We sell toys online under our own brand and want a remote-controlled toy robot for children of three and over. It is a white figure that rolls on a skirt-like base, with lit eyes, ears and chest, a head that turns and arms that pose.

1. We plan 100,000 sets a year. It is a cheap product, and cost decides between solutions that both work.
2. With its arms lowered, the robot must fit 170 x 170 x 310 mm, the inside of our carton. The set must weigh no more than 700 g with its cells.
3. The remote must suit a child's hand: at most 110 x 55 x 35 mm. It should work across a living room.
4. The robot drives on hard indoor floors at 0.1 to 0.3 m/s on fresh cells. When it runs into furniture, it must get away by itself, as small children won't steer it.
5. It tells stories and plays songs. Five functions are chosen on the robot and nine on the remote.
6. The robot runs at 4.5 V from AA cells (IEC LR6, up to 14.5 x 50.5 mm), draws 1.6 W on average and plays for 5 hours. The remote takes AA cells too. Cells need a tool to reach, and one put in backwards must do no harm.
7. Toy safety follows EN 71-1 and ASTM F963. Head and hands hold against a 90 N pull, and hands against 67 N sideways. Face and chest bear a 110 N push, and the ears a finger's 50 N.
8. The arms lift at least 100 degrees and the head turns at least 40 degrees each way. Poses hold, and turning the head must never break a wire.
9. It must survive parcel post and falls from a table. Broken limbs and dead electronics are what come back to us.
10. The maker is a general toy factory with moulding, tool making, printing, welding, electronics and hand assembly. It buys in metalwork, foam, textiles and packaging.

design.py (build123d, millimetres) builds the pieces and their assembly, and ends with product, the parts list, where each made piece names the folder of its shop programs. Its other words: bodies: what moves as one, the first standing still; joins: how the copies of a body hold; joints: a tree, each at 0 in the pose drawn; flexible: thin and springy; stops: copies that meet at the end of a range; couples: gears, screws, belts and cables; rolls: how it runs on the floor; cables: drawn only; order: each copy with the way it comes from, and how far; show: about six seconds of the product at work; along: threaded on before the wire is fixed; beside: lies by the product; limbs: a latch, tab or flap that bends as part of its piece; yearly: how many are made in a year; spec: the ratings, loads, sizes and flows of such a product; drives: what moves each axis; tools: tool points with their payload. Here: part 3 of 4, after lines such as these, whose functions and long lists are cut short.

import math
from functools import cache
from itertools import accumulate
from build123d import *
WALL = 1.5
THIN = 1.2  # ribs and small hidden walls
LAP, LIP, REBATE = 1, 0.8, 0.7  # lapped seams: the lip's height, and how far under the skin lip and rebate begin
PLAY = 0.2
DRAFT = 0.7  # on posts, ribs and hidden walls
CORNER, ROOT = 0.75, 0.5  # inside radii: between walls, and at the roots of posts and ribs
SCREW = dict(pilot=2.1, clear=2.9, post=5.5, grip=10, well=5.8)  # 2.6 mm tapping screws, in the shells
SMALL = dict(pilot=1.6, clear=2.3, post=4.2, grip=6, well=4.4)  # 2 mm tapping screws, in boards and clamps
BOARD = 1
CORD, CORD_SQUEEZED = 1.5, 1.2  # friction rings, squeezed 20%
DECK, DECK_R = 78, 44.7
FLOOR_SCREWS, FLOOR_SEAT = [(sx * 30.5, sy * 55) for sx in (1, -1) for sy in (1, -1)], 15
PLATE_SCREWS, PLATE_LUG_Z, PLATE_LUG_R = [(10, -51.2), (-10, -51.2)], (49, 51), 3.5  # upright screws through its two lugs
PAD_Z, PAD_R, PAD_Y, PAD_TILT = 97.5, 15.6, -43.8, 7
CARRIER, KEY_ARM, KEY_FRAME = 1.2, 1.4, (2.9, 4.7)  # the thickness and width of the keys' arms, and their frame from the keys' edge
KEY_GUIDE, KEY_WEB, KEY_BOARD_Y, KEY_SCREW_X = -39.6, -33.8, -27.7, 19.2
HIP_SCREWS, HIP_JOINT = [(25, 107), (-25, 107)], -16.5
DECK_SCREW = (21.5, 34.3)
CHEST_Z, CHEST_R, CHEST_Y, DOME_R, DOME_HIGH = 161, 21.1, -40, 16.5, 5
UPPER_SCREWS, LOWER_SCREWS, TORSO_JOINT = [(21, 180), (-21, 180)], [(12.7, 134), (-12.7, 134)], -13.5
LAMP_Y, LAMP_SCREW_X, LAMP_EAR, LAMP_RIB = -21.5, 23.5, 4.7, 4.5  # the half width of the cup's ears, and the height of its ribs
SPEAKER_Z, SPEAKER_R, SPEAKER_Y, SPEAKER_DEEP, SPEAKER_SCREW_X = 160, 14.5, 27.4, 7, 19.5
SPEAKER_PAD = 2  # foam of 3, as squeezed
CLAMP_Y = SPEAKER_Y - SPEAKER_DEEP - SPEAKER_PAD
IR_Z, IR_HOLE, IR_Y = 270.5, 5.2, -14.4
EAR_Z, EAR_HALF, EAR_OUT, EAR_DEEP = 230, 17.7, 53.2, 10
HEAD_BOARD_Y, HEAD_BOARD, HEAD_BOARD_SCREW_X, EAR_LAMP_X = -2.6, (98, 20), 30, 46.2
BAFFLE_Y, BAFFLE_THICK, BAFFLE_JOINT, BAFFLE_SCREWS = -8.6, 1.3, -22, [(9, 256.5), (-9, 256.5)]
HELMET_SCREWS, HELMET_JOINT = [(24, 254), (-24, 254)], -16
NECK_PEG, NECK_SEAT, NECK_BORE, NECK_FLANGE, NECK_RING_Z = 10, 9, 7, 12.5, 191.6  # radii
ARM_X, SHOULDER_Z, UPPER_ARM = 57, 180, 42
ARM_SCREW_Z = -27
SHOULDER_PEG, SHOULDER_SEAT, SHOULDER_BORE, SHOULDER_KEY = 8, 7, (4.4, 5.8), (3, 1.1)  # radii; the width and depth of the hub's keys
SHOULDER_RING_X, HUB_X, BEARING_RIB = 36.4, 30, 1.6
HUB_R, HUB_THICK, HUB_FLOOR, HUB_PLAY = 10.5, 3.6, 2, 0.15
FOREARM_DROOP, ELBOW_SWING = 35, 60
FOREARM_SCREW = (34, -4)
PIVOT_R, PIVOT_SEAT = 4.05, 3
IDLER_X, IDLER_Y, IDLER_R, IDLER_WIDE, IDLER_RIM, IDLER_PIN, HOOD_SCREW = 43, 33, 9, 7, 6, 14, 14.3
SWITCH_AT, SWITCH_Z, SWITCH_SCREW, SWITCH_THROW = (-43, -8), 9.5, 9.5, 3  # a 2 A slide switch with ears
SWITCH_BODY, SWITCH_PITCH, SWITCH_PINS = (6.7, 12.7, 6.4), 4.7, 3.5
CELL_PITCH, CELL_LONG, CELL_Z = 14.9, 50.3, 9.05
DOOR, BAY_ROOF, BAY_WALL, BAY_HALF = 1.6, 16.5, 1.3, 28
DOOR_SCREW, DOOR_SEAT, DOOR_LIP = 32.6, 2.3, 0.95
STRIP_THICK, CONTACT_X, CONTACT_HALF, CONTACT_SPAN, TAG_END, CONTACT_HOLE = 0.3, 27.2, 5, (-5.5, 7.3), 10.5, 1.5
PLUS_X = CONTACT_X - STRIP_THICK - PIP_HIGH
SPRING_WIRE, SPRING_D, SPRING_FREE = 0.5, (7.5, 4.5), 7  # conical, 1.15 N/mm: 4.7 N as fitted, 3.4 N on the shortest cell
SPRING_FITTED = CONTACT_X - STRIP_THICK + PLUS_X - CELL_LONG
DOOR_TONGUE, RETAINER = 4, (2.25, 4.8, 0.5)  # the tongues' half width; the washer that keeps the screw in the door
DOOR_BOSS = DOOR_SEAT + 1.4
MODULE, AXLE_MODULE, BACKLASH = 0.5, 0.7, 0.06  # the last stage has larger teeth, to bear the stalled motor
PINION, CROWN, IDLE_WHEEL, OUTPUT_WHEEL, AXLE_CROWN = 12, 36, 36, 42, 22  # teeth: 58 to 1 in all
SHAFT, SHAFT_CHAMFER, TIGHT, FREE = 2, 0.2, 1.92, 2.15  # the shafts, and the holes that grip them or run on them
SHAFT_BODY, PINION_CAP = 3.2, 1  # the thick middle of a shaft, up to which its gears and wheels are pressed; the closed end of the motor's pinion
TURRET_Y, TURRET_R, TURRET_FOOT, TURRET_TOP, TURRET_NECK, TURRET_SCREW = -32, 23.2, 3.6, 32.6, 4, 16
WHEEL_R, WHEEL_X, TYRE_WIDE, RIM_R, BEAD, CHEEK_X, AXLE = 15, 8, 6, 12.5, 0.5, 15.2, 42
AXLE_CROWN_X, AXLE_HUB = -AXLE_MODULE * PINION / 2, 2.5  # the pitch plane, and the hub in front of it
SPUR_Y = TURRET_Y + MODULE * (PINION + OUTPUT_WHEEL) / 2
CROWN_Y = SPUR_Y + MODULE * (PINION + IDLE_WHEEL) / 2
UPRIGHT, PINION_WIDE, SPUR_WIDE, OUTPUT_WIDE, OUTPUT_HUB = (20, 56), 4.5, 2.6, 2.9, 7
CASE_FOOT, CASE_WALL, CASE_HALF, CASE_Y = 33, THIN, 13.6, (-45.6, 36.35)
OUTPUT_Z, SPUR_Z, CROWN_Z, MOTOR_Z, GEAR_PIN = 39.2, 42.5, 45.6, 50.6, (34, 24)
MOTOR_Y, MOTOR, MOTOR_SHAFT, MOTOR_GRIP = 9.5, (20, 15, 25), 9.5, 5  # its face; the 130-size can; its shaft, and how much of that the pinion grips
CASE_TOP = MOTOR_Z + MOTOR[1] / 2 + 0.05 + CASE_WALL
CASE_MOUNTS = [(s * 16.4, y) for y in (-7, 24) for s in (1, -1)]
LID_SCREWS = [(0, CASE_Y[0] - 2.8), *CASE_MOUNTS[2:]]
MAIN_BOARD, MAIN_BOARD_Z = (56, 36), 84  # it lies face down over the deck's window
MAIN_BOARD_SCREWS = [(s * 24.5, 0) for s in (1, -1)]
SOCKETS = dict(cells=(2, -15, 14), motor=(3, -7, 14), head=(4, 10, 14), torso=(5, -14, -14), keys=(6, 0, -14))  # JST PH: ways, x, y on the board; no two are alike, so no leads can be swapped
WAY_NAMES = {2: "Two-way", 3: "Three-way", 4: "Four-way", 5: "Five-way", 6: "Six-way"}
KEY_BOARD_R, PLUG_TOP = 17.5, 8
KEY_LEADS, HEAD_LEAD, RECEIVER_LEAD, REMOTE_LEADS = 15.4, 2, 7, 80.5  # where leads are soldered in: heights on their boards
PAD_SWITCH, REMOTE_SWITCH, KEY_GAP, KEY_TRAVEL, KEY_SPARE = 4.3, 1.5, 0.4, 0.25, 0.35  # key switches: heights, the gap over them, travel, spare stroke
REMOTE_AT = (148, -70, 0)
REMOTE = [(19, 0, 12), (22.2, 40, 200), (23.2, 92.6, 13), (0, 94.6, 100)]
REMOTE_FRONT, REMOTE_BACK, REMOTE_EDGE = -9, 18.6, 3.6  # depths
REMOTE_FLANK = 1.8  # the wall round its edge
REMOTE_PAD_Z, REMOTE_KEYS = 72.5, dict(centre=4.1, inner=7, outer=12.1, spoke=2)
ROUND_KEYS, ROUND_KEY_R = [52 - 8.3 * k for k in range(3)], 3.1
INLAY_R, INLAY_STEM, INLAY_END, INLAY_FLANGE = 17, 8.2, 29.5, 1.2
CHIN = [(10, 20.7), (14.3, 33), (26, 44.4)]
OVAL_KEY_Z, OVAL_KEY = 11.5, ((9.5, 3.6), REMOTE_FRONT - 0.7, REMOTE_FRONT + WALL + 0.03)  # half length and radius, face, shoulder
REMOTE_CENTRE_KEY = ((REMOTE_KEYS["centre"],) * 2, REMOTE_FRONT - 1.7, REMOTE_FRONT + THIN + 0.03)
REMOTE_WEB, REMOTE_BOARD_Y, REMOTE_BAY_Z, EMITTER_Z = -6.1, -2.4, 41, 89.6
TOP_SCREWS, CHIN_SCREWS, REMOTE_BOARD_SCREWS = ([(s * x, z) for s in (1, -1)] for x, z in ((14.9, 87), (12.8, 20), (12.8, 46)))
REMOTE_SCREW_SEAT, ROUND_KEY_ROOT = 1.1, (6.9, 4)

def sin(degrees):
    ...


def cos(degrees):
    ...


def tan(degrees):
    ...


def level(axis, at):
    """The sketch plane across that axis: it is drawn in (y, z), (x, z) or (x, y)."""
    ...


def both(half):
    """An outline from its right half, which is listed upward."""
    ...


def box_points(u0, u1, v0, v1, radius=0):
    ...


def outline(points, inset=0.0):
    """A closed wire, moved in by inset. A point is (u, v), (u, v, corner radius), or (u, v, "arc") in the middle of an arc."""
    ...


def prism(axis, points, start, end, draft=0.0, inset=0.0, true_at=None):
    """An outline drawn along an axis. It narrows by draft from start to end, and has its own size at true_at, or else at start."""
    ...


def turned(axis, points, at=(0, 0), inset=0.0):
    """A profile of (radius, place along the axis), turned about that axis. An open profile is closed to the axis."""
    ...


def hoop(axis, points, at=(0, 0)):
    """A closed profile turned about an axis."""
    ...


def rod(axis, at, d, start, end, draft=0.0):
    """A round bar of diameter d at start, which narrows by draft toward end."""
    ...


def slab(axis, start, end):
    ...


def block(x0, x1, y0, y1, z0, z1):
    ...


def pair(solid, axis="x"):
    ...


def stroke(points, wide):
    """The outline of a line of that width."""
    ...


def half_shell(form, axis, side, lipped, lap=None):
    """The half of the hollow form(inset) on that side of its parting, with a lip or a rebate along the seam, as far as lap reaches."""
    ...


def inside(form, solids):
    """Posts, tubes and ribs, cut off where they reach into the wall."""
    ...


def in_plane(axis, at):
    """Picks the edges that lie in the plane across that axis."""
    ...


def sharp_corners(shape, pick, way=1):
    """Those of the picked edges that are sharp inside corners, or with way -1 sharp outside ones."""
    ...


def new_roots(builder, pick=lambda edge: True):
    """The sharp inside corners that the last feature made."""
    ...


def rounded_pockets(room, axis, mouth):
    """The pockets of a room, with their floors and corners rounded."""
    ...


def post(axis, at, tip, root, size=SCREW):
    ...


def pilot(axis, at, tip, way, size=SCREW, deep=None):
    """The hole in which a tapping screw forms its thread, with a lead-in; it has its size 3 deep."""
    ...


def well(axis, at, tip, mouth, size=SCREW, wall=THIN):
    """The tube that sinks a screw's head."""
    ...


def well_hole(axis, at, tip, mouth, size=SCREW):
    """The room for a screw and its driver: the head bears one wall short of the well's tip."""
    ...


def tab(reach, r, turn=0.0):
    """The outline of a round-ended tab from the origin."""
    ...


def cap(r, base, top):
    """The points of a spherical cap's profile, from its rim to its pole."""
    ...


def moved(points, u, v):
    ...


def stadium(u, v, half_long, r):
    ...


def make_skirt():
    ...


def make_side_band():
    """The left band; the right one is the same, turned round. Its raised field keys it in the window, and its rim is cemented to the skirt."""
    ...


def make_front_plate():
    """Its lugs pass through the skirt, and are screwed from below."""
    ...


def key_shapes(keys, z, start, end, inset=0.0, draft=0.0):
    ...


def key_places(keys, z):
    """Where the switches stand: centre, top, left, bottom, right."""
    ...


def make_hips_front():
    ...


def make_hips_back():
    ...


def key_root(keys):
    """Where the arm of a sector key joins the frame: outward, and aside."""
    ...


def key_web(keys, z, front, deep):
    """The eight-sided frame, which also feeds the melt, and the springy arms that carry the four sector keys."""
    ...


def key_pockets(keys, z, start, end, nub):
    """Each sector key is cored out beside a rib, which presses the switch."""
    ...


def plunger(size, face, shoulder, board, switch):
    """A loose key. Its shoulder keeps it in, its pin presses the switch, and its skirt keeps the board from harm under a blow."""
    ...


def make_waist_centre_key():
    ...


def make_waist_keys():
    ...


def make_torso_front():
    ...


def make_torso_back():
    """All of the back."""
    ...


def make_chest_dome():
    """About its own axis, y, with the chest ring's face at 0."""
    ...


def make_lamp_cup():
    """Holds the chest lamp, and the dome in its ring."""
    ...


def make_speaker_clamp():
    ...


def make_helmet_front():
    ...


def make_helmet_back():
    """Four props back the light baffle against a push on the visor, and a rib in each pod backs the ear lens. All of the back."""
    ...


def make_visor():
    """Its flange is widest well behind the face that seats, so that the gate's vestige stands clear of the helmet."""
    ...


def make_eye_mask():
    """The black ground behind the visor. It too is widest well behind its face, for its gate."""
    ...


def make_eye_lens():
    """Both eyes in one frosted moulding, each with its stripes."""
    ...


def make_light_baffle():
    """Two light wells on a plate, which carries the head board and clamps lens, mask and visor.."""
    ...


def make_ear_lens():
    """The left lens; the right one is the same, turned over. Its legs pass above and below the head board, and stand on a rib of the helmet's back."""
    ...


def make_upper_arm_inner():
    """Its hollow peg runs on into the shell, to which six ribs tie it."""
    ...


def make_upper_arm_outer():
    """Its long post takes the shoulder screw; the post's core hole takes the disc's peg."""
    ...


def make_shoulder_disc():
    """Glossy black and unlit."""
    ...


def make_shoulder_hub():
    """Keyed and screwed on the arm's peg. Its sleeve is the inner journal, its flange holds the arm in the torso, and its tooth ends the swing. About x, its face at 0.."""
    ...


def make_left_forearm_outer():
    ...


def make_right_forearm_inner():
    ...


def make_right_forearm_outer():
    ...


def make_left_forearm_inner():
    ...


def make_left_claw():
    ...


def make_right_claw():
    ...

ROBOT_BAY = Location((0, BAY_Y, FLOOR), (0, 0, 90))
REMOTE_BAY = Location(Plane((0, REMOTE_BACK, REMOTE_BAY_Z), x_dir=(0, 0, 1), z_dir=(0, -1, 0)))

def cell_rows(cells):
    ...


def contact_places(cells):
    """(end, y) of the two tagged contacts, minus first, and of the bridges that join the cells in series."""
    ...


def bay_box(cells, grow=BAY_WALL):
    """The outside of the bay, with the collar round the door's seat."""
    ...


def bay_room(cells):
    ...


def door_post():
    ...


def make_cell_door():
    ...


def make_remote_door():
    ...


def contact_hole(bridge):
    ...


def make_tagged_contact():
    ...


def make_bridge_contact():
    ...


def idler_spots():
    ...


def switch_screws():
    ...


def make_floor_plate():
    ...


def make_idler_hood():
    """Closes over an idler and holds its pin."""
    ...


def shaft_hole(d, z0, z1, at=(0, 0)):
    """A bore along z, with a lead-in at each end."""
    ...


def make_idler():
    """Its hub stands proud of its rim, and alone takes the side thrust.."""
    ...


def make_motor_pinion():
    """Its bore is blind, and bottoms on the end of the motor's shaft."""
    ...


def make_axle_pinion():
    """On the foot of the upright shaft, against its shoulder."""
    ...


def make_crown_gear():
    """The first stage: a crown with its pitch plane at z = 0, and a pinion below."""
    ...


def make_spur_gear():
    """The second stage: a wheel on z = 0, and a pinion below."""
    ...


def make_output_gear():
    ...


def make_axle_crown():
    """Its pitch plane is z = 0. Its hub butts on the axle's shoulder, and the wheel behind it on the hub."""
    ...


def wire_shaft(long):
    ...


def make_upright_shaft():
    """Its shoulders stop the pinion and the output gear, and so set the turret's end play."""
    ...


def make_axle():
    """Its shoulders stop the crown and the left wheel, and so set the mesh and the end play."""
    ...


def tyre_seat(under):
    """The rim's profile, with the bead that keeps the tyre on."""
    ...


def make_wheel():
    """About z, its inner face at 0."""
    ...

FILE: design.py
def make_tyre():
    """Stretched over the rim."""
    with BuildPart() as tyre:
        add(hoop("z", [*tyre_seat(0.3), (WHEEL_R - 0.6, TYRE_WIDE), (WHEEL_R, TYRE_WIDE / 2, "arc"), (WHEEL_R - 0.6, 0)]))
    return tyre.part


def turret_cup(end):
    """A drum from the axle's height to end, with two cheeks in which the axle runs."""
    way = math.copysign(1, end - WHEEL_R)
    room = turned("z", [(TURRET_R - THIN, WHEEL_R - way), (TURRET_R - THIN - 0.3, end - way * THIN)])
    cheeks = pair(prism("z", box_points(CHEEK_X, CHEEK_X + 1.4, -30, 30), WHEEL_R - way, end, -DRAFT, true_at=WHEEL_R))
    with BuildPart() as cup:
        add(turned("z", [(TURRET_R, WHEEL_R), (TURRET_R - 0.3, end, CORNER + THIN)]))
        add(rounded_pockets(room - cheeks, "z", WHEEL_R - way), mode=Mode.SUBTRACT)
        add(rod("x", (0, WHEEL_R), FREE, -CHEEK_X - 3, CHEEK_X + 3), mode=Mode.SUBTRACT)
    return cup.part


def make_turret():
    """Its neck turns in the gear case, and the ring on its roof bears the robot's weight with a light drag."""
    screws, foot, top = [(0, s * TURRET_SCREW) for s in (1, -1)], UPRIGHT[0] + PINION_WIDE + 0.2, OUTPUT_Z - 0.5
    with BuildPart() as turret:
        add(turret_cup(TURRET_TOP))
        add(turned("z", [(3, foot), (3.1, TURRET_TOP - 1), (TURRET_NECK, TURRET_TOP - 1), (TURRET_NECK - 0.09, top - 0.4), (TURRET_NECK - 0.45, top)]))
        add([post("z", at, WHEEL_R - 1, TURRET_TOP - 1) for at in screws])
        fillet([edge for z in (TURRET_TOP - THIN, TURRET_TOP) for edge in sharp_corners(turret.part, in_plane("z", z))], ROOT)
        add(hoop("z", box_points(7.5, 9, TURRET_TOP - 0.5, CASE_FOOT - 0.02)))
        add([shaft_hole(SHAFT_BODY + FREE - SHAFT, foot, top), *(pilot("z", at, WHEEL_R - 1, 1, deep=17) for at in screws)], mode=Mode.SUBTRACT)
    return turret.part


def make_turret_cover():
    screws = [(0, s * TURRET_SCREW) for s in (1, -1)]
    with BuildPart() as cover:
        add(turret_cup(TURRET_FOOT))
        add([well("z", at, WHEEL_R, TURRET_FOOT + 1) for at in screws])
        fillet(sharp_corners(cover.part, in_plane("z", TURRET_FOOT + THIN)), ROOT)
        add([well_hole("z", at, WHEEL_R - 1, TURRET_FOOT - 1) + rod("z", at, SCREW["post"] + PLAY, WHEEL_R - 1, WHEEL_R + 1) for at in screws], mode=Mode.SUBTRACT)
        add(pair(prism("z", box_points(WHEEL_X - 0.6, CHEEK_X - 0.3, -12.3, 12.3, 1), TURRET_FOOT - 1, TURRET_FOOT + 3)), mode=Mode.SUBTRACT)
    return cover.part


def case_outline():
    return box_points(-CASE_HALF, CASE_HALF, *CASE_Y, 4)


def case_ears(spots, start, end):
    reach, ears = 5.8, []
    for x, y in spots:
        turn = -90 if not x else 0 if x > 0 else 180
        ears.append(prism("z", moved(tab(reach, SCREW["post"] / 2, turn), x - reach * cos(turn), y - reach * sin(turn)), start, end, DRAFT))
    return ears


def case_half(end, ears):
    """A tray from the motor's axis to end, with its ears, and the walls and ribs that cradle the motor."""
    way, (wide, high, long) = math.copysign(1, end - MOTOR_Z), MOTOR
    ribs = [prism("z", box_points(-20, 20, y - 0.7, y + 0.7), MOTOR_Z - way, end, -DRAFT, true_at=MOTOR_Z) for y in (MOTOR_Y - 0.9, MOTOR_Y + 5, MOTOR_Y + long - 6)]
    room = prism("z", case_outline(), MOTOR_Z - way, end - way * CASE_WALL, DRAFT, CASE_WALL, MOTOR_Z)
    with BuildPart() as half:
        add(prism("z", case_outline(), MOTOR_Z, end, DRAFT))
        fillet(half.edges().filter_by(in_plane("z", end)), CORNER + CASE_WALL)
        add(ears)
        if way < 0:  # the lid's ears keep their whole face for the screw heads
            fillet(sharp_corners(half.part, lambda edge: True), ROOT)
        add(rounded_pockets(room - ribs, "z", MOTOR_Z - way), mode=Mode.SUBTRACT)
        add(motor_can(0.05), mode=Mode.SUBTRACT)
    return half.part


def motor_can(grow=0.0):
    wide, high, long = MOTOR
    with BuildPart() as can:
        add(rod("y", (0, MOTOR_Z), wide + 2 * grow, MOTOR_Y - grow, MOTOR_Y + long + grow))
        add(slab("z", MOTOR_Z - high / 2 - grow, MOTOR_Z + high / 2 + grow), mode=Mode.INTERSECT)
        add([rod("y", (0, MOTOR_Z), 6 + 2 * grow, MOTOR_Y - 1.6 - 10 * grow, MOTOR_Y), rod("y", (0, MOTOR_Z), 10 + 2 * grow, MOTOR_Y + long, MOTOR_Y + long + 2)])
    return can.part


def make_gear_case():
    floor, spots = CASE_FOOT + CASE_WALL, {*CASE_MOUNTS, *LID_SCREWS}
    seats = [((0, SPUR_Y), OUTPUT_Z - 0.4), ((0, CROWN_Y), SPUR_Z - 0.3)]
    with BuildPart() as case:
        add(case_half(CASE_FOOT, case_ears(sorted(spots), MOTOR_Z, CASE_FOOT)))
        add([rod("z", (0, TURRET_Y), 2 * TURRET_NECK + 3.4, OUTPUT_Z - 0.3, floor - 0.5, -1), *(rod("z", at, 4.8, top, floor - 0.5, -1) for at, top in seats)])
        fillet(sharp_corners(case.part, in_plane("z", floor)), ROOT)
        add(turned("z", [(TURRET_NECK + 0.55, CASE_FOOT - 0.1), (TURRET_NECK + 0.11, CASE_FOOT + 0.3), (TURRET_NECK + 0.03, OUTPUT_Z)], (0, TURRET_Y)), mode=Mode.SUBTRACT)
        add([turned("z", [(SHAFT / 2 + 0.02, GEAR_PIN[0]), (SHAFT / 2 + 0.02, top - 0.3), (SHAFT / 2 + 0.4, top + 0.1)], at) for at, top in seats], mode=Mode.SUBTRACT)
        add([pilot("z", at, tip, way, deep=(MOTOR_Z - CASE_FOOT) / 2 + 0.1 * way + 0.1) for at in sorted(spots) for tip, way in ((CASE_FOOT, 1), (MOTOR_Z, -1))], mode=Mode.SUBTRACT)
    return case.part


def make_gear_lid():
    roof, plane = CASE_TOP - CASE_WALL, MOTOR_Z - MODULE * PINION / 2
    seats = [((0, TURRET_Y), MOTOR_Z + 0.5, FREE), ((0, SPUR_Y), MOTOR_Z + 0.5, SHAFT + 0.04), ((0, CROWN_Y), plane + 0.6, SHAFT + 0.04)]
    with BuildPart() as lid:
        add(case_half(CASE_TOP, case_ears([*CASE_MOUNTS[:2], *LID_SCREWS], MOTOR_Z, MOTOR_Z + WALL)))
        add([turned("z", [(1, MOTOR_Z + 0.5), (1, MOTOR_Z - 2.2), (0.7, MOTOR_Z - 2.5)], at) for at in CASE_MOUNTS[:2]])  # dowels
        add([rod("z", at, 4.8, foot, roof + 0.5, -1) for at, foot, _ in seats])
        add(prism("z", box_points(-1.6, 1.6, SPUR_Y - 2.6, SPUR_Y - 1.4), SPUR_Z + SPUR_WIDE + PLAY, roof + 0.5, -DRAFT))  # holds the spur gear down, beside the crown
        fillet(sharp_corners(lid.part, lambda edge: in_plane("z", roof)(edge) and edge.center().Y < MOTOR_PINION_Y), ROOT)
        add([turned("z", [(d / 2 + 0.5, foot - 0.1), (d / 2 + (roof - foot) * tan(DRAFT), foot + 0.3), (d / 2, roof + 0.1)], at) for at, foot, d in seats], mode=Mode.SUBTRACT)
        add([rod("z", at, SCREW["clear"], MOTOR_Z - 1, MOTOR_Z + WALL + 1) for at in LID_SCREWS], mode=Mode.SUBTRACT)
        with BuildSketch(level("z", CASE_TOP)):
            with Locations((0, MOTOR_Y + MOTOR[2] - 2.5)):
                SlotOverall(14, 4)  # for the motor's tags and leads
        extrude(amount=-CASE_WALL, mode=Mode.SUBTRACT)
    return lid.part


# ---------------------------------------------------------------- Remote control
# Built standing, its keys toward -y, its seam at y = 0.
@cache
def remote_form(inset, side):
    face, flank = REMOTE_FRONT + inset if side < 0 else REMOTE_BACK - inset, inset * REMOTE_FLANK / WALL
    with BuildPart() as form:
        add(prism("y", both(REMOTE), -side * 4, face, 1, flank, true_at=0))
        fillet(form.faces().sort_by(Axis.Y)[0 if side < 0 else -1].edges(), REMOTE_EDGE - flank)
    return form.part


@cache
def remote_shell(side):
    return half_shell(lambda inset: remote_form(inset, side), "y", side, side < 0)


def chin_zone(inset):
    return prism("y", [(-30, -5), (30, -5), *CHIN[::-1], *((-x, z) for x, z in CHIN)], -20, 5, inset=inset)


def keyhole(inset, start, end):
    top = REMOTE_PAD_Z - math.sqrt(INLAY_R ** 2 - INLAY_STEM ** 2)
    stem = prism("y", box_points(-INLAY_STEM, INLAY_STEM, INLAY_END, top + 10, INLAY_STEM - 1), start, end, inset=inset)
    return stem + rod("y", (0, REMOTE_PAD_Z), 2 * (INLAY_R - inset), start, end)


def emitter_y():
    return REMOTE_BOARD_Y - 0.25


def make_remote_front():
    inner = REMOTE_FRONT + WALL
    tips = [*((at, REMOTE_SCREW_SEAT - WALL) for at in TOP_SCREWS), *((at, REMOTE_BOARD_Y) for at in REMOTE_BOARD_SCREWS)]
    with BuildPart() as front:
        add(remote_shell(-1))
        add([chin_zone(-0.05), keyhole(0, REMOTE_FRONT - 1, inner + 0.5)], mode=Mode.SUBTRACT)
        add([post("y", at, tip, inner - 0.5, SMALL) for at, tip in tips])
        add([pilot("y", at, tip, -1, SMALL, tip - inner + 0.6) for at, tip in tips], mode=Mode.SUBTRACT)
        add(prism("z", moved(tab(5, 1.7, -90), 0, emitter_y() + 5), EMITTER_Z, 100), mode=Mode.SUBTRACT)  # the emitter's window
    return front.part


def make_remote_chin():
    """The lower part of the face."""
    inner, (long, r) = REMOTE_FRONT + WALL, OVAL_KEY[0]
    with BuildPart() as chin:
        add(remote_shell(-1))
        add(chin_zone(0.05), mode=Mode.INTERSECT)
        add(prism("y", stadium(0, OVAL_KEY_Z, long + 0.25, r + 0.25), REMOTE_FRONT - 1, inner + 0.5), mode=Mode.SUBTRACT)
        add([post("y", at, REMOTE_BOARD_Y, inner - 0.5, SMALL) for at in CHIN_SCREWS])
        add([pilot("y", at, REMOTE_BOARD_Y, -1, SMALL, REMOTE_BOARD_Y - inner + 0.4) for at in CHIN_SCREWS], mode=Mode.SUBTRACT)
    return chin.part


def make_oval_key():
    return plunger(*OVAL_KEY, REMOTE_BOARD_Y, REMOTE_SWITCH)


def make_remote_centre_key():
    return plunger(*REMOTE_CENTRE_KEY, REMOTE_BOARD_Y, REMOTE_SWITCH)


def remote_key_shapes(start, end, inset=0.0, draft=0.0):
    return [*key_shapes(REMOTE_KEYS, REMOTE_PAD_Z, start, end, inset, draft), *(rod("y", (0, z), 2 * (ROUND_KEY_R - inset), start, end, draft) for z in ROUND_KEYS)]


def make_remote_inlay():
    inner, face = REMOTE_FRONT + WALL + 0.05, REMOTE_FRONT - 0.4
    with BuildPart() as inlay:
        add([keyhole(0.1, inner, face), keyhole(-INLAY_FLANGE, inner, REMOTE_WEB - 0.05)])
        add(keyhole(1.6, face + 1.6, 0), mode=Mode.SUBTRACT)
        add([rod("y", (0, REMOTE_PAD_Z), 2 * (REMOTE_KEYS["centre"] + 0.25), face - 1, inner), *remote_key_shapes(face - 1, inner, -0.35)], mode=Mode.SUBTRACT)
    return inlay.part


def remote_feet():
    r = REMOTE_KEYS["outer"] + sum(KEY_FRAME) / 2
    return [(s * x, z) for s in (1, -1) for x, z in ((9.2, REMOTE_PAD_Z + 14.5), (r, REMOTE_PAD_Z - 6), (INLAY_STEM, ROUND_KEYS[-1] - 2))]


def make_remote_keys():
    back, face, nub = REMOTE_WEB + CARRIER, REMOTE_FRONT - 1.7, REMOTE_BOARD_Y - REMOTE_SWITCH - KEY_GAP
    pockets, nubs = key_pockets(REMOTE_KEYS, REMOTE_PAD_Z, back, face + THIN, nub)
    round_pockets = [rod("y", (0, z), 2 * (ROUND_KEY_R - 1), back, face + THIN, DRAFT) - prism("y", box_points(-5, 5, z - 0.6, z + 0.6), back + 1, face, -DRAFT) for z in ROUND_KEYS]
    out, down = ROUND_KEY_ROOT
    arms = [stroke([(s * 1.5, z + 1.9), (s * (out - 1.4), z + 1.9), (s * (out - 1.4), z - down), (s * INLAY_STEM, z - down)], THIN) for s, z in zip((1, -1, 1), ROUND_KEYS)]
    rails = [box_points(s * INLAY_STEM - 0.9, s * INLAY_STEM + 0.9, ROUND_KEYS[-1] - 4.6, REMOTE_PAD_Z - REMOTE_KEYS["outer"] - KEY_FRAME[0] - 0.1) for s in (1, -1)]
    with BuildPart() as keys:
        add(remote_key_shapes(back, face, 0, DRAFT))
        fillet(keys.edges().group_by(Axis.Y)[0], 0.6)
        add(key_web(REMOTE_KEYS, REMOTE_PAD_Z, REMOTE_WEB, 1.8))
        add([*(prism("y", points, REMOTE_WEB, back) for points in arms), *(prism("y", points, REMOTE_WEB, REMOTE_WEB + 1.8) for points in rails)])
        add([rod("y", at, 1.5, back - 0.5, REMOTE_BOARD_Y) for at in remote_feet()])
        add([*pockets, *round_pockets], mode=Mode.SUBTRACT)
        add([*nubs, *(rod("y", (0, z), 1.1, back - 1, nub) for z in ROUND_KEYS)])
    return keys.part


def small_well_hole(at, tip, mouth):
    return turned("y", [(SMALL["clear"] / 2, tip - 1), (SMALL["clear"] / 2, REMOTE_SCREW_SEAT), (2.2, REMOTE_SCREW_SEAT), (2.2 + tan(DRAFT) * mouth, mouth)], at)

def make_remote_back():
    roof, under = REMOTE_BACK - BAY_ROOF, REMOTE_BOARD_Y + BOARD
    boss, hole = door_post()
    with BuildPart() as back:
        add(remote_shell(1))
        add(inside(remote_form(REBATE, 1), [REMOTE_BAY * bay_box(2), REMOTE_BAY * boss, *(rod("y", at, 6.4, REMOTE_SCREW_SEAT - WALL, REMOTE_BACK, -DRAFT) for at in TOP_SCREWS)]))
        add([rod("y", at, 6.4, under, roof - 0.5) for at in CHIN_SCREWS])
        add([rod("y", (s * 13, REMOTE_PAD_Z + 4), 2.6, under, REMOTE_BACK - 1, -DRAFT) for s in (1, -1)])  # prop the board behind the pad
        fillet(new_roots(back, lambda edge: edge.is_closed), ROOT)
        add([REMOTE_BAY * bay_room(2), REMOTE_BAY * hole], mode=Mode.SUBTRACT)
        add([*(small_well_hole(at, under, roof + 0.1) for at in CHIN_SCREWS), *(small_well_hole(at, under, REMOTE_BACK + 1) for at in TOP_SCREWS)], mode=Mode.SUBTRACT)
    return back.part


# ---------------------------------------------------------------- Circuit boards, bare
def bare_board(points, holes):
    with BuildPart() as board:
        with BuildSketch():
            add(Face(outline(points)))
            with Locations(*holes):
                Circle(1.1, mode=Mode.SUBTRACT)
        extrude(amount=BOARD)
    return board.part


def centred(size, corner):
    return box_points(-size[0] / 2, size[0] / 2, -size[1] / 2, size[1] / 2, corner)


BOARDS = dict(
    main=(centred(MAIN_BOARD, 2), MAIN_BOARD_SCREWS),
    key=(both([(8, -KEY_BOARD_R, 2), (KEY_SCREW_X + 3.5, -3.5, 2), (KEY_SCREW_X + 3.5, 3.5, 2), (8, KEY_BOARD_R, 2)]), [(s * KEY_SCREW_X, 0) for s in (1, -1)]),
    head=(centred(HEAD_BOARD, 2), [(s * HEAD_BOARD_SCREW_X, 0) for s in (1, -1)]),
    remote=(both([(11, 6, 2), (16.4, 13, 3), (17.4, 79, 3), (8.5, EMITTER_Z - 1, 2)]), [*CHIN_SCREWS, *REMOTE_BOARD_SCREWS]))


def make_main_board():
    return bare_board(*BOARDS["main"])


def make_key_board():
    return bare_board(*BOARDS["key"])


def make_head_board():
    return bare_board(*BOARDS["head"])


def make_remote_board():
    return bare_board(*BOARDS["remote"])


# ---------------------------------------------------------------- Bought parts
def tapping_screw(d, long):
    head, high = round(1.9 * d, 1), 0.83 * d
    with BuildPart() as screw:
        add(turned("z", [(0.1 * d, -long), (d / 2, 0.8 * d - long), (d / 2, 0), (head / 2, 0), (head / 2, 0.58 * high), (head / 3, high)]))
        with BuildSketch(Plane.XY.offset(high)):
            Rectangle(d, 0.2 * d)
            Rectangle(0.2 * d, d)
        extrude(amount=-0.6 * high, mode=Mode.SUBTRACT)
    return screw.part


def make_screw():
    return tapping_screw(2.6, 8)


def make_retaining_washer():
    inner, outer, thick = RETAINER
    return hoop("z", box_points(inner / 2, outer / 2, 0, thick))


def make_shoulder_screw():
    return tapping_screw(2.6, 12)


def make_small_screw():
    return tapping_screw(2, 6)


def make_remote_screw():
    return tapping_screw(2, 8)


def friction_ring(seat_r):
    with BuildPart() as ring:
        Torus(seat_r + CORD / 2, CORD / 2)
    return ring.part


def make_cell():
    with BuildPart() as cell:
        Cylinder(7.15, CELL_LONG - 1.2, align=(Align.CENTER, Align.CENTER, Align.MIN))
        fillet(cell.edges().filter_by(GeomType.CIRCLE), 0.4)
        Cylinder(2.55, CELL_LONG, align=(Align.CENTER, Align.CENTER, Align.MIN))
    return cell.part


def make_cell_spring():
    (foot, tip), long = (d / 2 for d in SPRING_D), SPRING_FITTED + PLAY
    return hoop("z", [(foot - SPRING_WIRE, 0), (foot, 0), (tip, long), (tip - SPRING_WIRE, long)])


def lamp(d, high):
    with BuildPart() as led:
        add(turned("z", [(d / 2 + 0.4, 0), (d / 2 + 0.4, 1), (d / 2, 1), *cap(d / 2, high - d / 2, high), (0, 0)]))
        add(block(-1.5, 1.5, -0.25, 0.25, -4, 0))
    return led.part


def make_motor():
    with BuildPart() as motor:
        add(motor_can())
        add(rod("y", (0, MOTOR_Z), SHAFT + 0.1, 0, MOTOR_Y + MOTOR[2]), mode=Mode.SUBTRACT)
        add(pair(block(3.6, 5.4, MOTOR_Y + MOTOR[2] - 2.7, MOTOR_Y + MOTOR[2] - 2.3, MOTOR_Z + 6, CASE_TOP + 0.5)))
    return motor.part


def make_motor_shaft():
    return rod("y", (0, MOTOR_Z), SHAFT, MOTOR_Y - MOTOR_SHAFT, MOTOR_Y + MOTOR[2] - 0.1)


def make_speaker():
    """Its face on z = 0, the magnet above."""
    return turned("z", [(0, 1.6), (SPEAKER_R - 2, 0.6), (SPEAKER_R - 2, 0), (SPEAKER_R, 0), (SPEAKER_R, 2.2), (9, 3.6), (7, 3.6), (7, SPEAKER_DEEP), (0, SPEAKER_DEEP)])


def make_speaker_pad():
    return rod("z", (0, 0), 12, 0, SPEAKER_PAD)


def make_receiver():
    """Its face on z = 0, the lens above, the leads toward -y."""
    with BuildPart() as receiver:
        add(block(-3, 3, -3.8, 3, -3, 0))
        add(turned("z", [(2.3, 0), *cap(2.3, 1.4, 3.7), (0, 0)]))
        add(block(-2.8, 2.8, -7.5, -3.8, -1.7, -1.3))
    return receiver.part


def make_switch():
    """Its ears lie on z = 0; the lever points down."""
    wide, long, high = SWITCH_BODY
    with BuildPart() as switch:
        with BuildSketch():
            RectangleRounded(wide, 2 * SWITCH_SCREW + 4.6, 1)
            with GridLocations(0, 2 * SWITCH_SCREW, 1, 2):
                Circle(SMALL["clear"] / 2, mode=Mode.SUBTRACT)
        extrude(amount=0.5)
        add(block(-wide / 2, wide / 2, -long / 2, long / 2, 0, high))
        add([block(-0.8, 0.8, y - 0.3, y + 0.3, high, high + SWITCH_PINS) for y in (-SWITCH_PITCH, 0, SWITCH_PITCH)])
        add([block(-1.6, 1.6, -1.5 - SWITCH_THROW / 2, 1.5 + SWITCH_THROW / 2, -1, 1), block(-2.3, 2.3, -4.6, 4.6, 0.9, 3.1)], mode=Mode.SUBTRACT)
    return switch.part


def make_switch_lever():
    return block(-1.5, 1.5, -1.5, 1.5, -8, 1) + block(-2.2, 2.2, -2.5, 2.5, 1, 3)


def header(ways):
    """JST PH, 2 mm pitch, with its keying slot."""
    with BuildPart() as socket:
        add(block(-ways - 0.95, ways + 0.95, -2.25, 2.25, 0, 6))
        add([block(-ways - 0.4, ways + 0.4, -1.7, 1.7, 1.5, 7), block(1.1 - ways, ways - 1.1, -3, 0, 2.5, 7)], mode=Mode.SUBTRACT)
    return socket.part


def plug(ways):
    """It holds in its socket by friction."""
    with BuildPart() as housing:
        add([block(-ways - 0.41, ways + 0.41, -1.71, 1.71, 1.5, 6.2), block(-ways - 0.9, ways + 0.9, -2.25, 2.25, 6.2, PLUG_TOP), block(1.2 - ways, ways - 1.2, -2.2, 0, 2.6, 6.2)])
    return housing.part


# ---------------------------------------------------------------- Where everything goes
X, Y, Z = Vector(1, 0, 0), Vector(0, 1, 0), Vector(0, 0, 1)
HERE, REMOTE_PLACE = Location(), Location(REMOTE_AT)
SIDES = (1, -1)  # left, right
ELBOW_Z = SHOULDER_Z - UPPER_ARM
UPPER_ARMS = [Location((s * ARM_X, 0, SHOULDER_Z), (0, 0, 90 - 90 * s)) for s in SIDES]
FOREARMS = [Location((s * ARM_X, 0, ELBOW_Z), (FOREARM_DROOP, 0, 0)) for s in SIDES]
BAYS = [(ROBOT_BAY, 3), (REMOTE_PLACE * REMOTE_BAY, 2)]
MAIN_BOARD_PLACE = Location((0, 0, MAIN_BOARD_Z + BOARD), (180, 0, 0))
MOTOR_PINION_Y = MOTOR_Y - MOTOR_SHAFT + MOTOR_GRIP


def facing(at, z, x=None):
    return Location(Plane(Vector(at), x_dir=x or (Y if abs(z.X) else X), z_dir=z))


def hub_place(side):
    return Location((side * HUB_X, 0, SHOULDER_Z), (0, 0, 90 - 90 * side))


def contact_place(bay, end, y):
    return bay * Location(Plane((end * CONTACT_X, y, CELL_Z), x_dir=(0, -end, 0), z_dir=(-end, 0, 0)))


def cell_place(bay, k, y):
    way = (-1) ** (k + 1)
    return bay * facing((way * (PLUS_X - CELL_LONG), y, CELL_Z), X * way)


def spring_place(bay, k, y):
    return cell_place(bay, k, y) * Pos(0, 0, -SPRING_FITTED)


def socket_place(name):
    _, x, y = SOCKETS[name]
    return MAIN_BOARD_PLACE * Pos(x, y, BOARD)


def from_back(spots, y, place=HERE):
    return [place * facing((x, y, z), Y) for x, z in spots]


def upright(spots, z, way=1):
    return [facing((x, y, z), Z * way) for x, y in spots]


SCREWS = {
    "Screw": dict(
        turret=upright([(0, TURRET_Y + s * TURRET_SCREW) for s in SIDES], WHEEL_R - 1 - WALL, -1),
        lid=upright(LID_SCREWS, MOTOR_Z + WALL),
        case=upright(CASE_MOUNTS, CASE_FOOT - WALL, -1),
        floor=upright(FLOOR_SCREWS, FLOOR_SEAT - WALL, -1),
        deck=upright([(s * DECK_SCREW[0], t * DECK_SCREW[1]) for s in SIDES for t in SIDES], DECK - WALL, -1),
        plate=upright(PLATE_SCREWS, PLATE_LUG_Z[0], -1),
        hips=from_back(HIP_SCREWS, HIP_JOINT + WALL),
        torso=from_back(UPPER_SCREWS + LOWER_SCREWS, TORSO_JOINT + WALL),
        helmet=from_back(HELMET_SCREWS, HELMET_JOINT + WALL),
        **{f"door {k}": [bay * facing((DOOR_SCREW, 0, DOOR_SEAT), -Z)] for k, (bay, _) in enumerate(BAYS)},
        **{f"upper arm {s}": [place * facing((-2 - WALL, 0, ARM_SCREW_Z), -X)] for s, place in zip(SIDES, UPPER_ARMS)},
        **{f"forearm {s}": [place * facing((s * (x - WALL), y, z), X * -s) for x, y, z in ((1, 0, 0), (4, -FOREARM_SCREW[0], FOREARM_SCREW[1]))] for s, place in zip(SIDES, FOREARMS)}),
    "Small screw": dict(
        hoods=upright([(x, y + s * HOOD_SCREW) for x, y in idler_spots() for s in SIDES], IDLER_R + 1.6),
        switch=upright(switch_screws(), SWITCH_Z + 0.5),
        main_board=upright(MAIN_BOARD_SCREWS, MAIN_BOARD_Z + BOARD),
        key_board=from_back([(s * KEY_SCREW_X, PAD_Z) for s in SIDES], KEY_BOARD_Y + BOARD),
        lamp=from_back([(s * LAMP_SCREW_X, CHEST_Z) for s in SIDES], LAMP_Y),
        speaker=[facing((s * SPEAKER_SCREW_X, CLAMP_Y - 1.6, SPEAKER_Z), -Y) for s in SIDES],
        baffle=from_back(BAFFLE_SCREWS, BAFFLE_JOINT + WALL),
        head_board=from_back([(s * HEAD_BOARD_SCREW_X, EAR_Z) for s in SIDES], HEAD_BOARD_Y + BOARD),
        remote_board=from_back(REMOTE_BOARD_SCREWS, REMOTE_BOARD_Y + BOARD, REMOTE_PLACE)),
    "Remote screw": dict(remote=from_back(TOP_SCREWS + CHIN_SCREWS, REMOTE_SCREW_SEAT, REMOTE_PLACE))}


def screw_places(kind):
    return [place for group in SCREWS[kind].values() for place in group]


def screws(*groups):
    """The names of the screws of those groups."""
    return [f"{kind}-{k + 1}" for kind, sets in SCREWS.items() for k, group in enumerate(g for g, places in sets.items() for _ in places) if group in groups]


if __name__ == "__main__":
    screw, small_screw, remote_screw, shoulder_screw = make_screw(), make_small_screw(), make_remote_screw(), make_shoulder_screw()
    band, ear, hood, idler, wheel, tyre = make_side_band(), make_ear_lens(), make_idler_hood(), make_idler(), make_wheel(), make_tyre()
    arm_inner, arm_outer, disc, hub = make_upper_arm_inner(), make_upper_arm_outer(), make_shoulder_disc(), make_shoulder_hub()
    cell, spring, tagged, bridge = make_cell(), make_cell_spring(), make_tagged_contact(), make_bridge_contact()
    turret = Location((0, TURRET_Y, 0))
    assembly = Compound(children=[
        HERE * make_skirt(),  # Skirt-1
        *[Rot(0, 0, turn) * band for turn in (0, 180)],  # Side band
        HERE * make_front_plate(),  # Front plate-1
        HERE * make_floor_plate(),  # Floor plate-1
        ROBOT_BAY * make_cell_door(),  # Cell door-1
        *[contact_place(bay, *spot) * tagged for bay, n in BAYS for spot in contact_places(n)[0]],  # Tagged contact
        *[contact_place(bay, *spot) * bridge for bay, n in BAYS for spot in contact_places(n)[1]],  # Bridge contact
        *[spring_place(bay, k, y) * spring for bay, n in BAYS for k, y in enumerate(cell_rows(n))],  # Cell spring
        *[cell_place(bay, k, y) * cell for bay, n in BAYS for k, y in enumerate(cell_rows(n))],  # Cell
        Location((*SWITCH_AT, SWITCH_Z)) * make_switch(),  # Power switch-1
        Location((SWITCH_AT[0], SWITCH_AT[1] - SWITCH_THROW / 2, SWITCH_Z)) * make_switch_lever(),  # Power switch lever-1
        *[facing((x, y, IDLER_R), X) * idler for x, y in idler_spots()],  # Idler
        *[facing((x - IDLER_PIN / 2, y, IDLER_R), X) * wire_shaft(IDLER_PIN) for x, y in idler_spots()],  # Idler pin
        *[Location((x, y, IDLER_R)) * hood for x, y in idler_spots()],  # Idler hood
        HERE * make_gear_case(),  # Gear case-1
        HERE * make_gear_lid(),  # Gear lid-1
        HERE * make_motor(),  # Motor-1
        HERE * make_motor_shaft(),  # Motor shaft-1
        facing((0, MOTOR_PINION_Y, MOTOR_Z), -Y) * make_motor_pinion(),  # Motor pinion-1
        Location((0, CROWN_Y, MOTOR_Z - MODULE * PINION / 2)) * make_crown_gear(),  # Crown gear-1
        Location((0, SPUR_Y, SPUR_Z)) * make_spur_gear(),  # Spur gear-1
        *[Location((0, y, GEAR_PIN[0])) * wire_shaft(GEAR_PIN[1]) for y in (CROWN_Y, SPUR_Y)],  # Gear pin
        Location((0, TURRET_Y, OUTPUT_Z)) * make_output_gear(),  # Output gear-1
        Location((0, TURRET_Y, UPRIGHT[0])) * make_upright_shaft(),  # Upright shaft-1
        Location((0, TURRET_Y, UPRIGHT[0])) * make_axle_pinion(),  # Axle pinion-1
        turret * make_turret(),  # Turret-1
        turret * make_turret_cover(),  # Turret cover-1
        facing((-AXLE / 2, TURRET_Y, WHEEL_R), X) * make_axle(),  # Axle-1
        facing((AXLE_CROWN_X, TURRET_Y, WHEEL_R), X) * make_axle_crown(),  # Axle crown-1
        *[facing((s * WHEEL_X, TURRET_Y, WHEEL_R), X * s) * wheel for s in SIDES],  # Wheel
        *[facing((s * WHEEL_X, TURRET_Y, WHEEL_R), X * s) * tyre for s in SIDES],  # Tyre
        MAIN_BOARD_PLACE * make_main_board(),  # Main board-1
        socket_place("cells") * header(2),  # Two-way socket-1
        socket_place("cells") * plug(2),  # Two-way plug-1
        socket_place("motor") * header(3),  # Three-way socket-1
        socket_place("motor") * plug(3),  # Three-way plug-1
        socket_place("head") * header(4),  # Four-way socket-1
        socket_place("head") * plug(4),  # Four-way plug-1
        socket_place("torso") * header(5),  # Five-way socket-1
        socket_place("torso") * plug(5),  # Five-way plug-1
        socket_place("keys") * header(6),  # Six-way socket-1
        socket_place("keys") * plug(6),  # Six-way plug-1
        HERE * make_hips_front(),  # Hips front-1
        HERE * make_hips_back(),  # Hips back-1
        HERE * make_waist_keys(),  # Waist keys-1
        Location((0, 0, PAD_Z)) * make_waist_centre_key(),  # Waist centre key-1
        facing((0, KEY_BOARD_Y + BOARD, PAD_Z), -Y) * make_key_board(),  # Key board-1
        HERE * make_torso_front(),  # Torso front-1
        HERE * make_torso_back(),  # Torso back-1
        Location((0, CHEST_Y, CHEST_Z)) * make_chest_dome(),  # Chest dome-1
        Location((0, LAMP_Y, CHEST_Z)) * make_lamp_cup(),  # Lamp cup-1
        facing((0, LAMP_Y + 1, CHEST_Z), -Y) * lamp(5, 8.6),  # Chest lamp-1
        facing((0, SPEAKER_Y, SPEAKER_Z), -Y) * make_speaker(),  # Speaker-1
        facing((0, CLAMP_Y, SPEAKER_Z), Y) * make_speaker_pad(),  # Speaker pad-1
        facing((0, CLAMP_Y, SPEAKER_Z), -Y) * make_speaker_clamp(),  # Speaker clamp-1
        HERE * make_helmet_front(),  # Helmet front-1
        HERE * make_helmet_back(),  # Helmet back-1
        HERE * make_visor(),  # Visor-1
        HERE * make_eye_mask(),  # Eye mask-1
        HERE * make_eye_lens(),  # Eye lens-1
        HERE * make_light_baffle(),  # Light baffle-1
        *[Location((0, 0, EAR_Z - s * EAR_Z), (0, 90 - 90 * s, 0)) * ear for s in SIDES],  # Ear lens
        facing((0, HEAD_BOARD_Y + BOARD, EAR_Z), -Y) * make_head_board(),  # Head board-1
        facing((0, IR_Y, IR_Z), -Y) * make_receiver(),  # Infrared receiver-1
        Location((0, 0, NECK_RING_Z)) * friction_ring(NECK_SEAT),  # Neck ring-1
        *[place * arm_inner for place in UPPER_ARMS],  # Upper arm inner
        *[place * arm_outer for place in UPPER_ARMS],  # Upper arm outer
        *[place * disc for place in UPPER_ARMS],  # Shoulder disc
        *[hub_place(s) * hub for s in SIDES],  # Shoulder hub
        *[facing((s * (HUB_X - HUB_FLOOR), 0, SHOULDER_Z), X * -s) * shoulder_screw for s in SIDES],  # Shoulder screw
        *[facing((s * SHOULDER_RING_X, 0, SHOULDER_Z), X) * friction_ring(SHOULDER_SEAT) for s in SIDES],  # Shoulder ring
        *[facing((s * (ARM_X + 2), 0, ELBOW_Z), X) * friction_ring(PIVOT_SEAT) for s in SIDES],  # Elbow ring
        FOREARMS[0] * make_left_forearm_outer(),  # Left forearm outer-1
        FOREARMS[0] * make_left_forearm_inner(),  # Left forearm inner-1
        FOREARMS[0] * make_left_claw(),  # Left claw-1
        FOREARMS[1] * make_right_forearm_outer(),  # Right forearm outer-1
        FOREARMS[1] * make_right_forearm_inner(),  # Right forearm inner-1
        FOREARMS[1] * make_right_claw(),  # Right claw-1
        REMOTE_PLACE * make_remote_front(),  # Remote front-1
        REMOTE_PLACE * make_remote_chin(),  # Remote chin-1
        REMOTE_PLACE * make_remote_inlay(),  # Remote inlay-1
        REMOTE_PLACE * make_remote_keys(),  # Remote keys-1
        REMOTE_PLACE * Location((0, 0, REMOTE_PAD_Z)) * make_remote_centre_key(),  # Remote centre key-1
        REMOTE_PLACE * Location((0, 0, OVAL_KEY_Z)) * make_oval_key(),  # Oval key-1
        REMOTE_PLACE * make_remote_back(),  # Remote back-1
        REMOTE_PLACE * REMOTE_BAY * make_remote_door(),  # Remote door-1
        REMOTE_PLACE * facing((0, REMOTE_BOARD_Y + BOARD, 0), -Y) * make_remote_board(),  # Remote board-1
        REMOTE_PLACE * Location((0, emitter_y(), EMITTER_Z)) * lamp(3, 5.16),  # Infrared emitter-1
        *[place * screw for place in screw_places("Screw")],  # Screw
        *[bay * Pos(DOOR_SCREW, 0, DOOR_BOSS) * make_retaining_washer() for bay, _ in BAYS],  # Retaining washer
        *[place * small_screw for place in screw_places("Small screw")],  # Small screw
        *[place * remote_screw for place in screw_places("Remote screw")],  # Remote screw
    ])


# ---------------------------------------------------------------- The product
def made(finish, material, *names, **more):
    return {name: {"folder": name.lower().replace(" ", "_"), "material": material, "finish": finish, **more} for name in names}


def bought(name, finish, material, grams):
    return {"bought": name, "finish": finish, "material": material, "grams": grams}


def copies(name, *numbers):
    return [f"{name}-{k}" for k in numbers]


def put(names, way=None, travel=30, **more):
    names = [names] if isinstance(names, str) else names
    names = [n if n[0] == "@" or n[-1].isdigit() else f"{n}-1" for n in names]
    return {"put": names, **({"from": way, "travel": travel} if way else {}), **more}


def group(name, *steps):
    return {"group": name, "steps": list(steps)}


def hinge(name, on, at, axis, moves=None, **more):
    return {"name": name, "type": "hinge", "on": on, "moves": moves or name, "at": at, "axis": axis, **more}


def cable(d, colour, *way):
    """way: points, each with its direction; they lie on the frame unless a body's name comes first."""
    return {"d": d, "finish": f"{colour} plastic", "through": [[stop[0] if len(stop) > 2 else "frame", stop[-2], Vector(stop[-1]).normalized()] for stop in way]}


def pin(name, k):
    """Where the lead of a plug's contact k leaves it."""
    ways, x, y = SOCKETS[name]
    return (MAIN_BOARD_PLACE * Pos(x + 2 * k - (ways - 1), y, BOARD + PLUG_TOP)).position


def tag(bay, k):
    """The eye of a cell contact: 0 is minus, 1 is plus."""
    place, cells = BAYS[bay]
    return (contact_place(place, *contact_places(cells)[0][k]) * Pos(*contact_hole(False), STRIP_THICK / 2)).position


def up_from_plug(name, k):
    """Down out of a plug, round, and up through the deck's window past the board's edge."""
    start = pin(name, k)
    out = Y * math.copysign(4.5, start.Y)
    return [(start, -Z), (start - Z * 3, -Z), (start + out - Z * 7.5, out), (start + out * 2 - Z * 3, Z), (start + out * 2 + Z * 12, Z)]


def chassis_loop(name, k, lane):
    """Round the loop that lets the chassis lie beside the skirt while it is plugged in, and up into a plug."""
    end = pin(name, k)
    under = Vector(end.X, end.Y + 9, SKIRT_LOOP.Z)
    return [*coil(SKIRT_LOOP, 33 + 1.5 * lane, 180, 270, 360), (SKIRT_LOOP + Vector(13, 19 + 1.5 * lane), -X), (under, -Y), (end - Z * 3, Z), (end, Z)]


def remote_lead(k):
    """From a cell contact to the board, by a coil behind the board that lets the shells lie side by side while it is soldered."""
    start, r = tag(1, k), 6
    side, middle = math.copysign(1, start.X - REMOTE_AT[0]), Vector(0, 6.5 + 5 * k, REMOTE_LEADS + 4) + REMOTE_AT
    turns = [(middle + Vector(side * r * cos(turn), -turn / 240, r * sin(turn)), Vector(-side * sin(turn), 0, cos(turn))) for turn in range(0, 720, 90)]
    return [(start, Z - Y * 0.6), (start + Vector(0, -0.7, 2.6), Z), *turns, (Vector(start.X, REMOTE_AT[1] + REMOTE_BOARD_Y + BOARD, REMOTE_LEADS), -Y)]


def coil(middle, r, *turns):
    """A service loop that lies flat: a lead's way round middle, through those angles."""
    return [(middle + Vector(cos(turn), sin(turn)) * r, Vector(-sin(turn), cos(turn))) for turn in turns]


def key_limb(name, piece, origin, corners, root, press):
    """A key that springs about its root until its switch, at press, has closed."""
    lever = Vector(press) - Vector(root)
    return {"name": name, "of": f"{piece}-1", "box": [[pick(*pair) for pair in zip(*corners)] for pick in (min, max)], "at": Vector(origin) + root,
            "axis": lever.cross(Y).normalized(), "range": [0, round(math.degrees((KEY_GAP + KEY_TRAVEL) / lever.length), 1)]}


def pad_limbs(name, piece, origin, keys, z, web):
    """The four sector keys of a pad."""
    middle, (reach, off), limbs = Vector(0, web + CARRIER / 2, z), key_root(keys), []
    for word, turn, (x, height) in zip(("top", "left", "bottom", "right"), (90, 180, 270, 0), key_places(keys, z)[1:]):
        out, aside = Vector(cos(turn), 0, sin(turn)), Vector(-sin(turn), 0, cos(turn))
        corners = middle + out * 0.85 * keys["inner"] - aside * (off + 0.8) - Y * 15, middle + out * reach + aside * (off + 0.8) + Y * 3
        limbs.append(key_limb(f"{name} {word} key", piece, origin, corners, middle + out * reach + aside * off, (x, middle.Y, height)))
    return limbs


def round_key_limb(k, side):
    middle, (out, down) = Vector(0, REMOTE_WEB + CARRIER / 2, ROUND_KEYS[k]), ROUND_KEY_ROOT
    corners = middle + Vector(-side * (ROUND_KEY_R + PLAY), -8, ROUND_KEY_R + PLAY), middle + Vector(side * out, 3, -down - 0.8)
    return key_limb(f"round key {k + 1}", "Remote keys", REMOTE_AT, corners, middle + Vector(side * out, 0, -down), middle)


def arm_steps(s, side):
    k, out = SIDES.index(s) + 1, X * s
    return group(f"{side} arm",
                 put(f"Upper arm outer-{k}"), put(f"Upper arm inner-{k}", -out, 40), put(screws(f"upper arm {s}"), -out), put(f"Shoulder disc-{k}", out, 15),
                 put(f"Shoulder ring-{k}", -out, 12), put(f"Shoulder hub-{k}", -out, 10), put(f"Shoulder screw-{k}", -out),
                 group(f"{side} forearm", put(f"{side.title()} forearm outer"), put(f"Elbow ring-{k}", -out, 15), put(f"{side.title()} claw", -out, 40)),
                 put(f"@{side} forearm", out, 45), put(f"{side.title()} forearm inner", -out, 50), put(screws(f"forearm {s}"), -out))


def contact_steps(name, way, springs, bare):
    """Each spring is soldered to its plate, and then the plates are pushed into their slots."""
    groups = [group(f"{name} contact {k}", put(SPRUNG[k - 1]), put(f"Cell spring-{k}", (place * Pos(Z)).position - place.position, 10)) for k in springs for place in [SPRING_PLACES[k - 1]]]
    return [*groups, *(put(f"@{name} contact {k}", way) for k in springs), put(bare, way)]


def plugs(*names):
    """The copies of the plugs for those sockets."""
    return [f"{WAY_NAMES[SOCKETS[name][0]]} plug-1" for name in names]


def door_steps(name, k):
    """The washer keeps the screw in the door. The tongues go in first, and turning the screw draws the door shut."""
    bay = BAYS[k][0]

    def way(*v):
        return (bay * Pos(*v)).position - bay.position

    return [group(name.lower(), put(name), put(screws(f"door {k}"), way(0, 0, -1)), put(f"Retaining washer-{k + 1}", way(0, 0, 1), 10)),
            put(f"@{name.lower()}", turn={"at": (bay * Pos(-BAY_HALF - 1, 0, 0)).position, "axis": way(0, 1, 0), "angle": 12}, path=[way(3 * cos(12), 0, -3 * sin(12)), way(0, 0, -15)])]


MOTOR_UNIT = "130-size brushed DC motor 4.5 V, 8300 rpm, 0.85 A stall, knurled shaft, with 100 nF in its end cap"
SWITCH_UNIT = "slide switch SPDT with ears, holes 19 apart, 2 A at 30 V DC"
RATIO = CROWN * IDLE_WHEEL * OUTPUT_WHEEL / PINION ** 3  # from the motor to the upright shaft
ARMS = list(zip(SIDES, ("left", "right"), (1, 2)))
PULL, SIDE_PULL, PUSH, FINGER = 90, 67, 110, 50  # newtons: the toy tests for tension (EN 71-1; crosswise, ASTM F963) and compression, and a finger's push
MOTOR_TAG = Vector(4.5, MOTOR_Y + MOTOR[2] - 2.5, CASE_TOP + 0.5)
SPRUNG = ["Tagged contact-1", "Bridge contact-1", "Bridge contact-2", "Tagged contact-3", "Bridge contact-3"]  # the plate at the minus end of each cell
SPRING_PLACES = [spring_place(bay, k, y) for bay, n in BAYS for k, y in enumerate(cell_rows(n))]
SKIRT_LOOP, TORSO_LOOP = Vector(0, 0, 64.5), Vector(0, -2, 146)
SWITCH_TAG = Vector(*SWITCH_AT, SWITCH_Z + SWITCH_BODY[2] + SWITCH_PINS)
PLUNGERS = [("Waist centre key", Vector(0, PAD_Y, PAD_Z), "Hips front-1", "Key board-1"),
            ("Remote centre key", Vector(0, REMOTE_FRONT, REMOTE_PAD_Z) + REMOTE_AT, "Remote inlay-1", "Remote board-1"),
            ("Oval key", Vector(0, REMOTE_FRONT, OVAL_KEY_Z) + REMOTE_AT, "Remote chin-1", "Remote board-1")]

product = {
    "name": "Remote-controlled toy robot",
    "yearly": 100000,
    "pieces": {
        **made("white plastic", "ABS", "Skirt", "Floor plate", "Cell door", "Idler hood", "Gear case", "Hips front", "Hips back", "Waist centre key",
               "Torso front", "Torso back", "Speaker clamp", "Helmet front", "Helmet back", "Upper arm inner", "Upper arm outer", "Left forearm outer", "Left forearm inner",
               "Right forearm outer", "Right forearm inner", "Remote front", "Remote centre key"),
        **made("black plastic", "ABS", "Side band", "Front plate", "Lamp cup", "Eye mask", "Light baffle", "Shoulder disc", "Left claw", "Right claw", "Remote chin", "Remote inlay",
               "Remote back", "Remote door", "Oval key"),
        **made("clear", "PC", "Visor"),
        **made("dark grey clear plastic", "PC", "Chest dome"),
        **made("#00e8f0 plastic", "PC", "Eye lens", "Ear lens"),
        **made("white plastic", "acetal (POM)", "Gear lid", "Turret", "Turret cover", "Output gear", "Axle crown", "Shoulder hub"),
        **made("#e8e0c8 plastic", "PA6", "Motor pinion", "Axle pinion", "Crown gear", "Spur gear"),
        **made("white plastic", "PP", "Wheel", "Idler", "Waist keys", "Remote keys"),
        **made("black rubber", "TPE", "Tyre"),
        **made("nickel", "cold-heading steel C10C", "Upright shaft", "Axle"),
        **made("nickel", "steel DC01", "Tagged contact", "Bridge contact"),
        **made("green plastic", "FR4", "Main board", "Key board", "Head board", "Remote board"),
        "Screw": {"bought": "TAPPING 2.6x8"}, "Shoulder screw": {"bought": "TAPPING 2.6x12"}, "Small screw": {"bought": "TAPPING 2x6"}, "Remote screw": {"bought": "TAPPING 2x8"},
        "Retaining washer": bought("nylon retaining washer for M2.5, 2.25 x 4.8 x 0.5", "white plastic", "PA6", 0.01),
        "Gear pin": {"bought": f"ISO2338 {SHAFT}x{GEAR_PIN[1]}"}, "Idler pin": {"bought": f"ISO2338 {SHAFT}x{IDLER_PIN}"},
        **{f"{name} ring": {"bought": f"ORING {2 * r}x{CORD}"} for name, r in (("Neck", NECK_SEAT), ("Shoulder", SHOULDER_SEAT), ("Elbow", PIVOT_SEAT))},
        "Cell spring": {**bought(f"conical battery spring for AA cells, nickel-plated wire {SPRING_WIRE}, {SPRING_D[0]} to {SPRING_D[1]} across, free length {SPRING_FREE}",
                                 "nickel", "spring steel", 0.13), "flexible": True},
        "Cell": {"bought": "CELL AA", "grams": 23}, "Chest lamp": {"bought": "LED 5", "finish": "white plastic"}, "Infrared emitter": {"bought": "LED 3"},
        "Motor": bought(MOTOR_UNIT, "zinc steel", "steel", 16), "Motor shaft": bought(MOTOR_UNIT, "steel", "steel", 0.8),
        "Power switch": bought(SWITCH_UNIT, "zinc steel", "steel", 1.5), "Power switch lever": bought(SWITCH_UNIT, "black plastic", "PA6", 0.1),
        "Speaker": bought("mylar speaker 29 mm, 8 ohm 0.5 W", "zinc steel", "steel", 6), "Speaker pad": bought("self-adhesive EVA foam pad 12 x 3", "black rubber", "foam", 0.03),
        "Infrared receiver": bought("infrared receiver TSOP38238, 38 kHz, 2.5 to 5.5 V", "black plastic", "epoxy", 0.4),
        **{f"{word} {part}": bought(f"JST PH connector {number}, {ways} ways, 2 A", "#f0ead8 plastic", "PA6", 0.06 * ways)
           for ways, word in WAY_NAMES.items() for part, number in (("socket", f"header B{ways}B-PH-K-S"), ("plug", f"housing PHR-{ways}"))},
    },
    "bodies": {
        "frame": ["Skirt-1"],
        "switch": ["Power switch lever-1"], **{key.lower(): [f"{key}-1"] for key, *_ in PLUNGERS},
        "motor": ["Motor shaft-1", "Motor pinion-1"], "crown": ["Crown gear-1"], "spur": ["Spur gear-1"], "upright": ["Upright shaft-1", "Output gear-1", "Axle pinion-1"],
        "turret": ["Turret-1", "Turret cover-1", *screws("turret")],
        "axle": ["Axle-1", "Axle crown-1", *copies("Wheel", 1, 2), *copies("Tyre", 1, 2)],
        "head": [*(f"{n}-1" for n in ("Helmet front", "Helmet back", "Visor", "Eye mask", "Eye lens", "Light baffle", "Head board", "Infrared receiver", "Neck ring")),
                 *copies("Ear lens", 1, 2), *screws("helmet", "baffle", "head_board")],
        **{f"{side} idler": [f"Idler-{k}"] for _, side, k in ARMS},
        **{f"{side} upper arm": [*(f"{n}-{k}" for n in ("Upper arm inner", "Upper arm outer", "Shoulder disc", "Shoulder hub", "Shoulder screw", "Shoulder ring")),
                                 *screws(f"upper arm {s}")] for s, side, k in ARMS},
        **{f"{side} forearm": [*(f"{side.title()} {n}-1" for n in ("forearm outer", "forearm inner", "claw")), f"Elbow ring-{k}", *screws(f"forearm {s}")] for s, side, k in ARMS},
    },
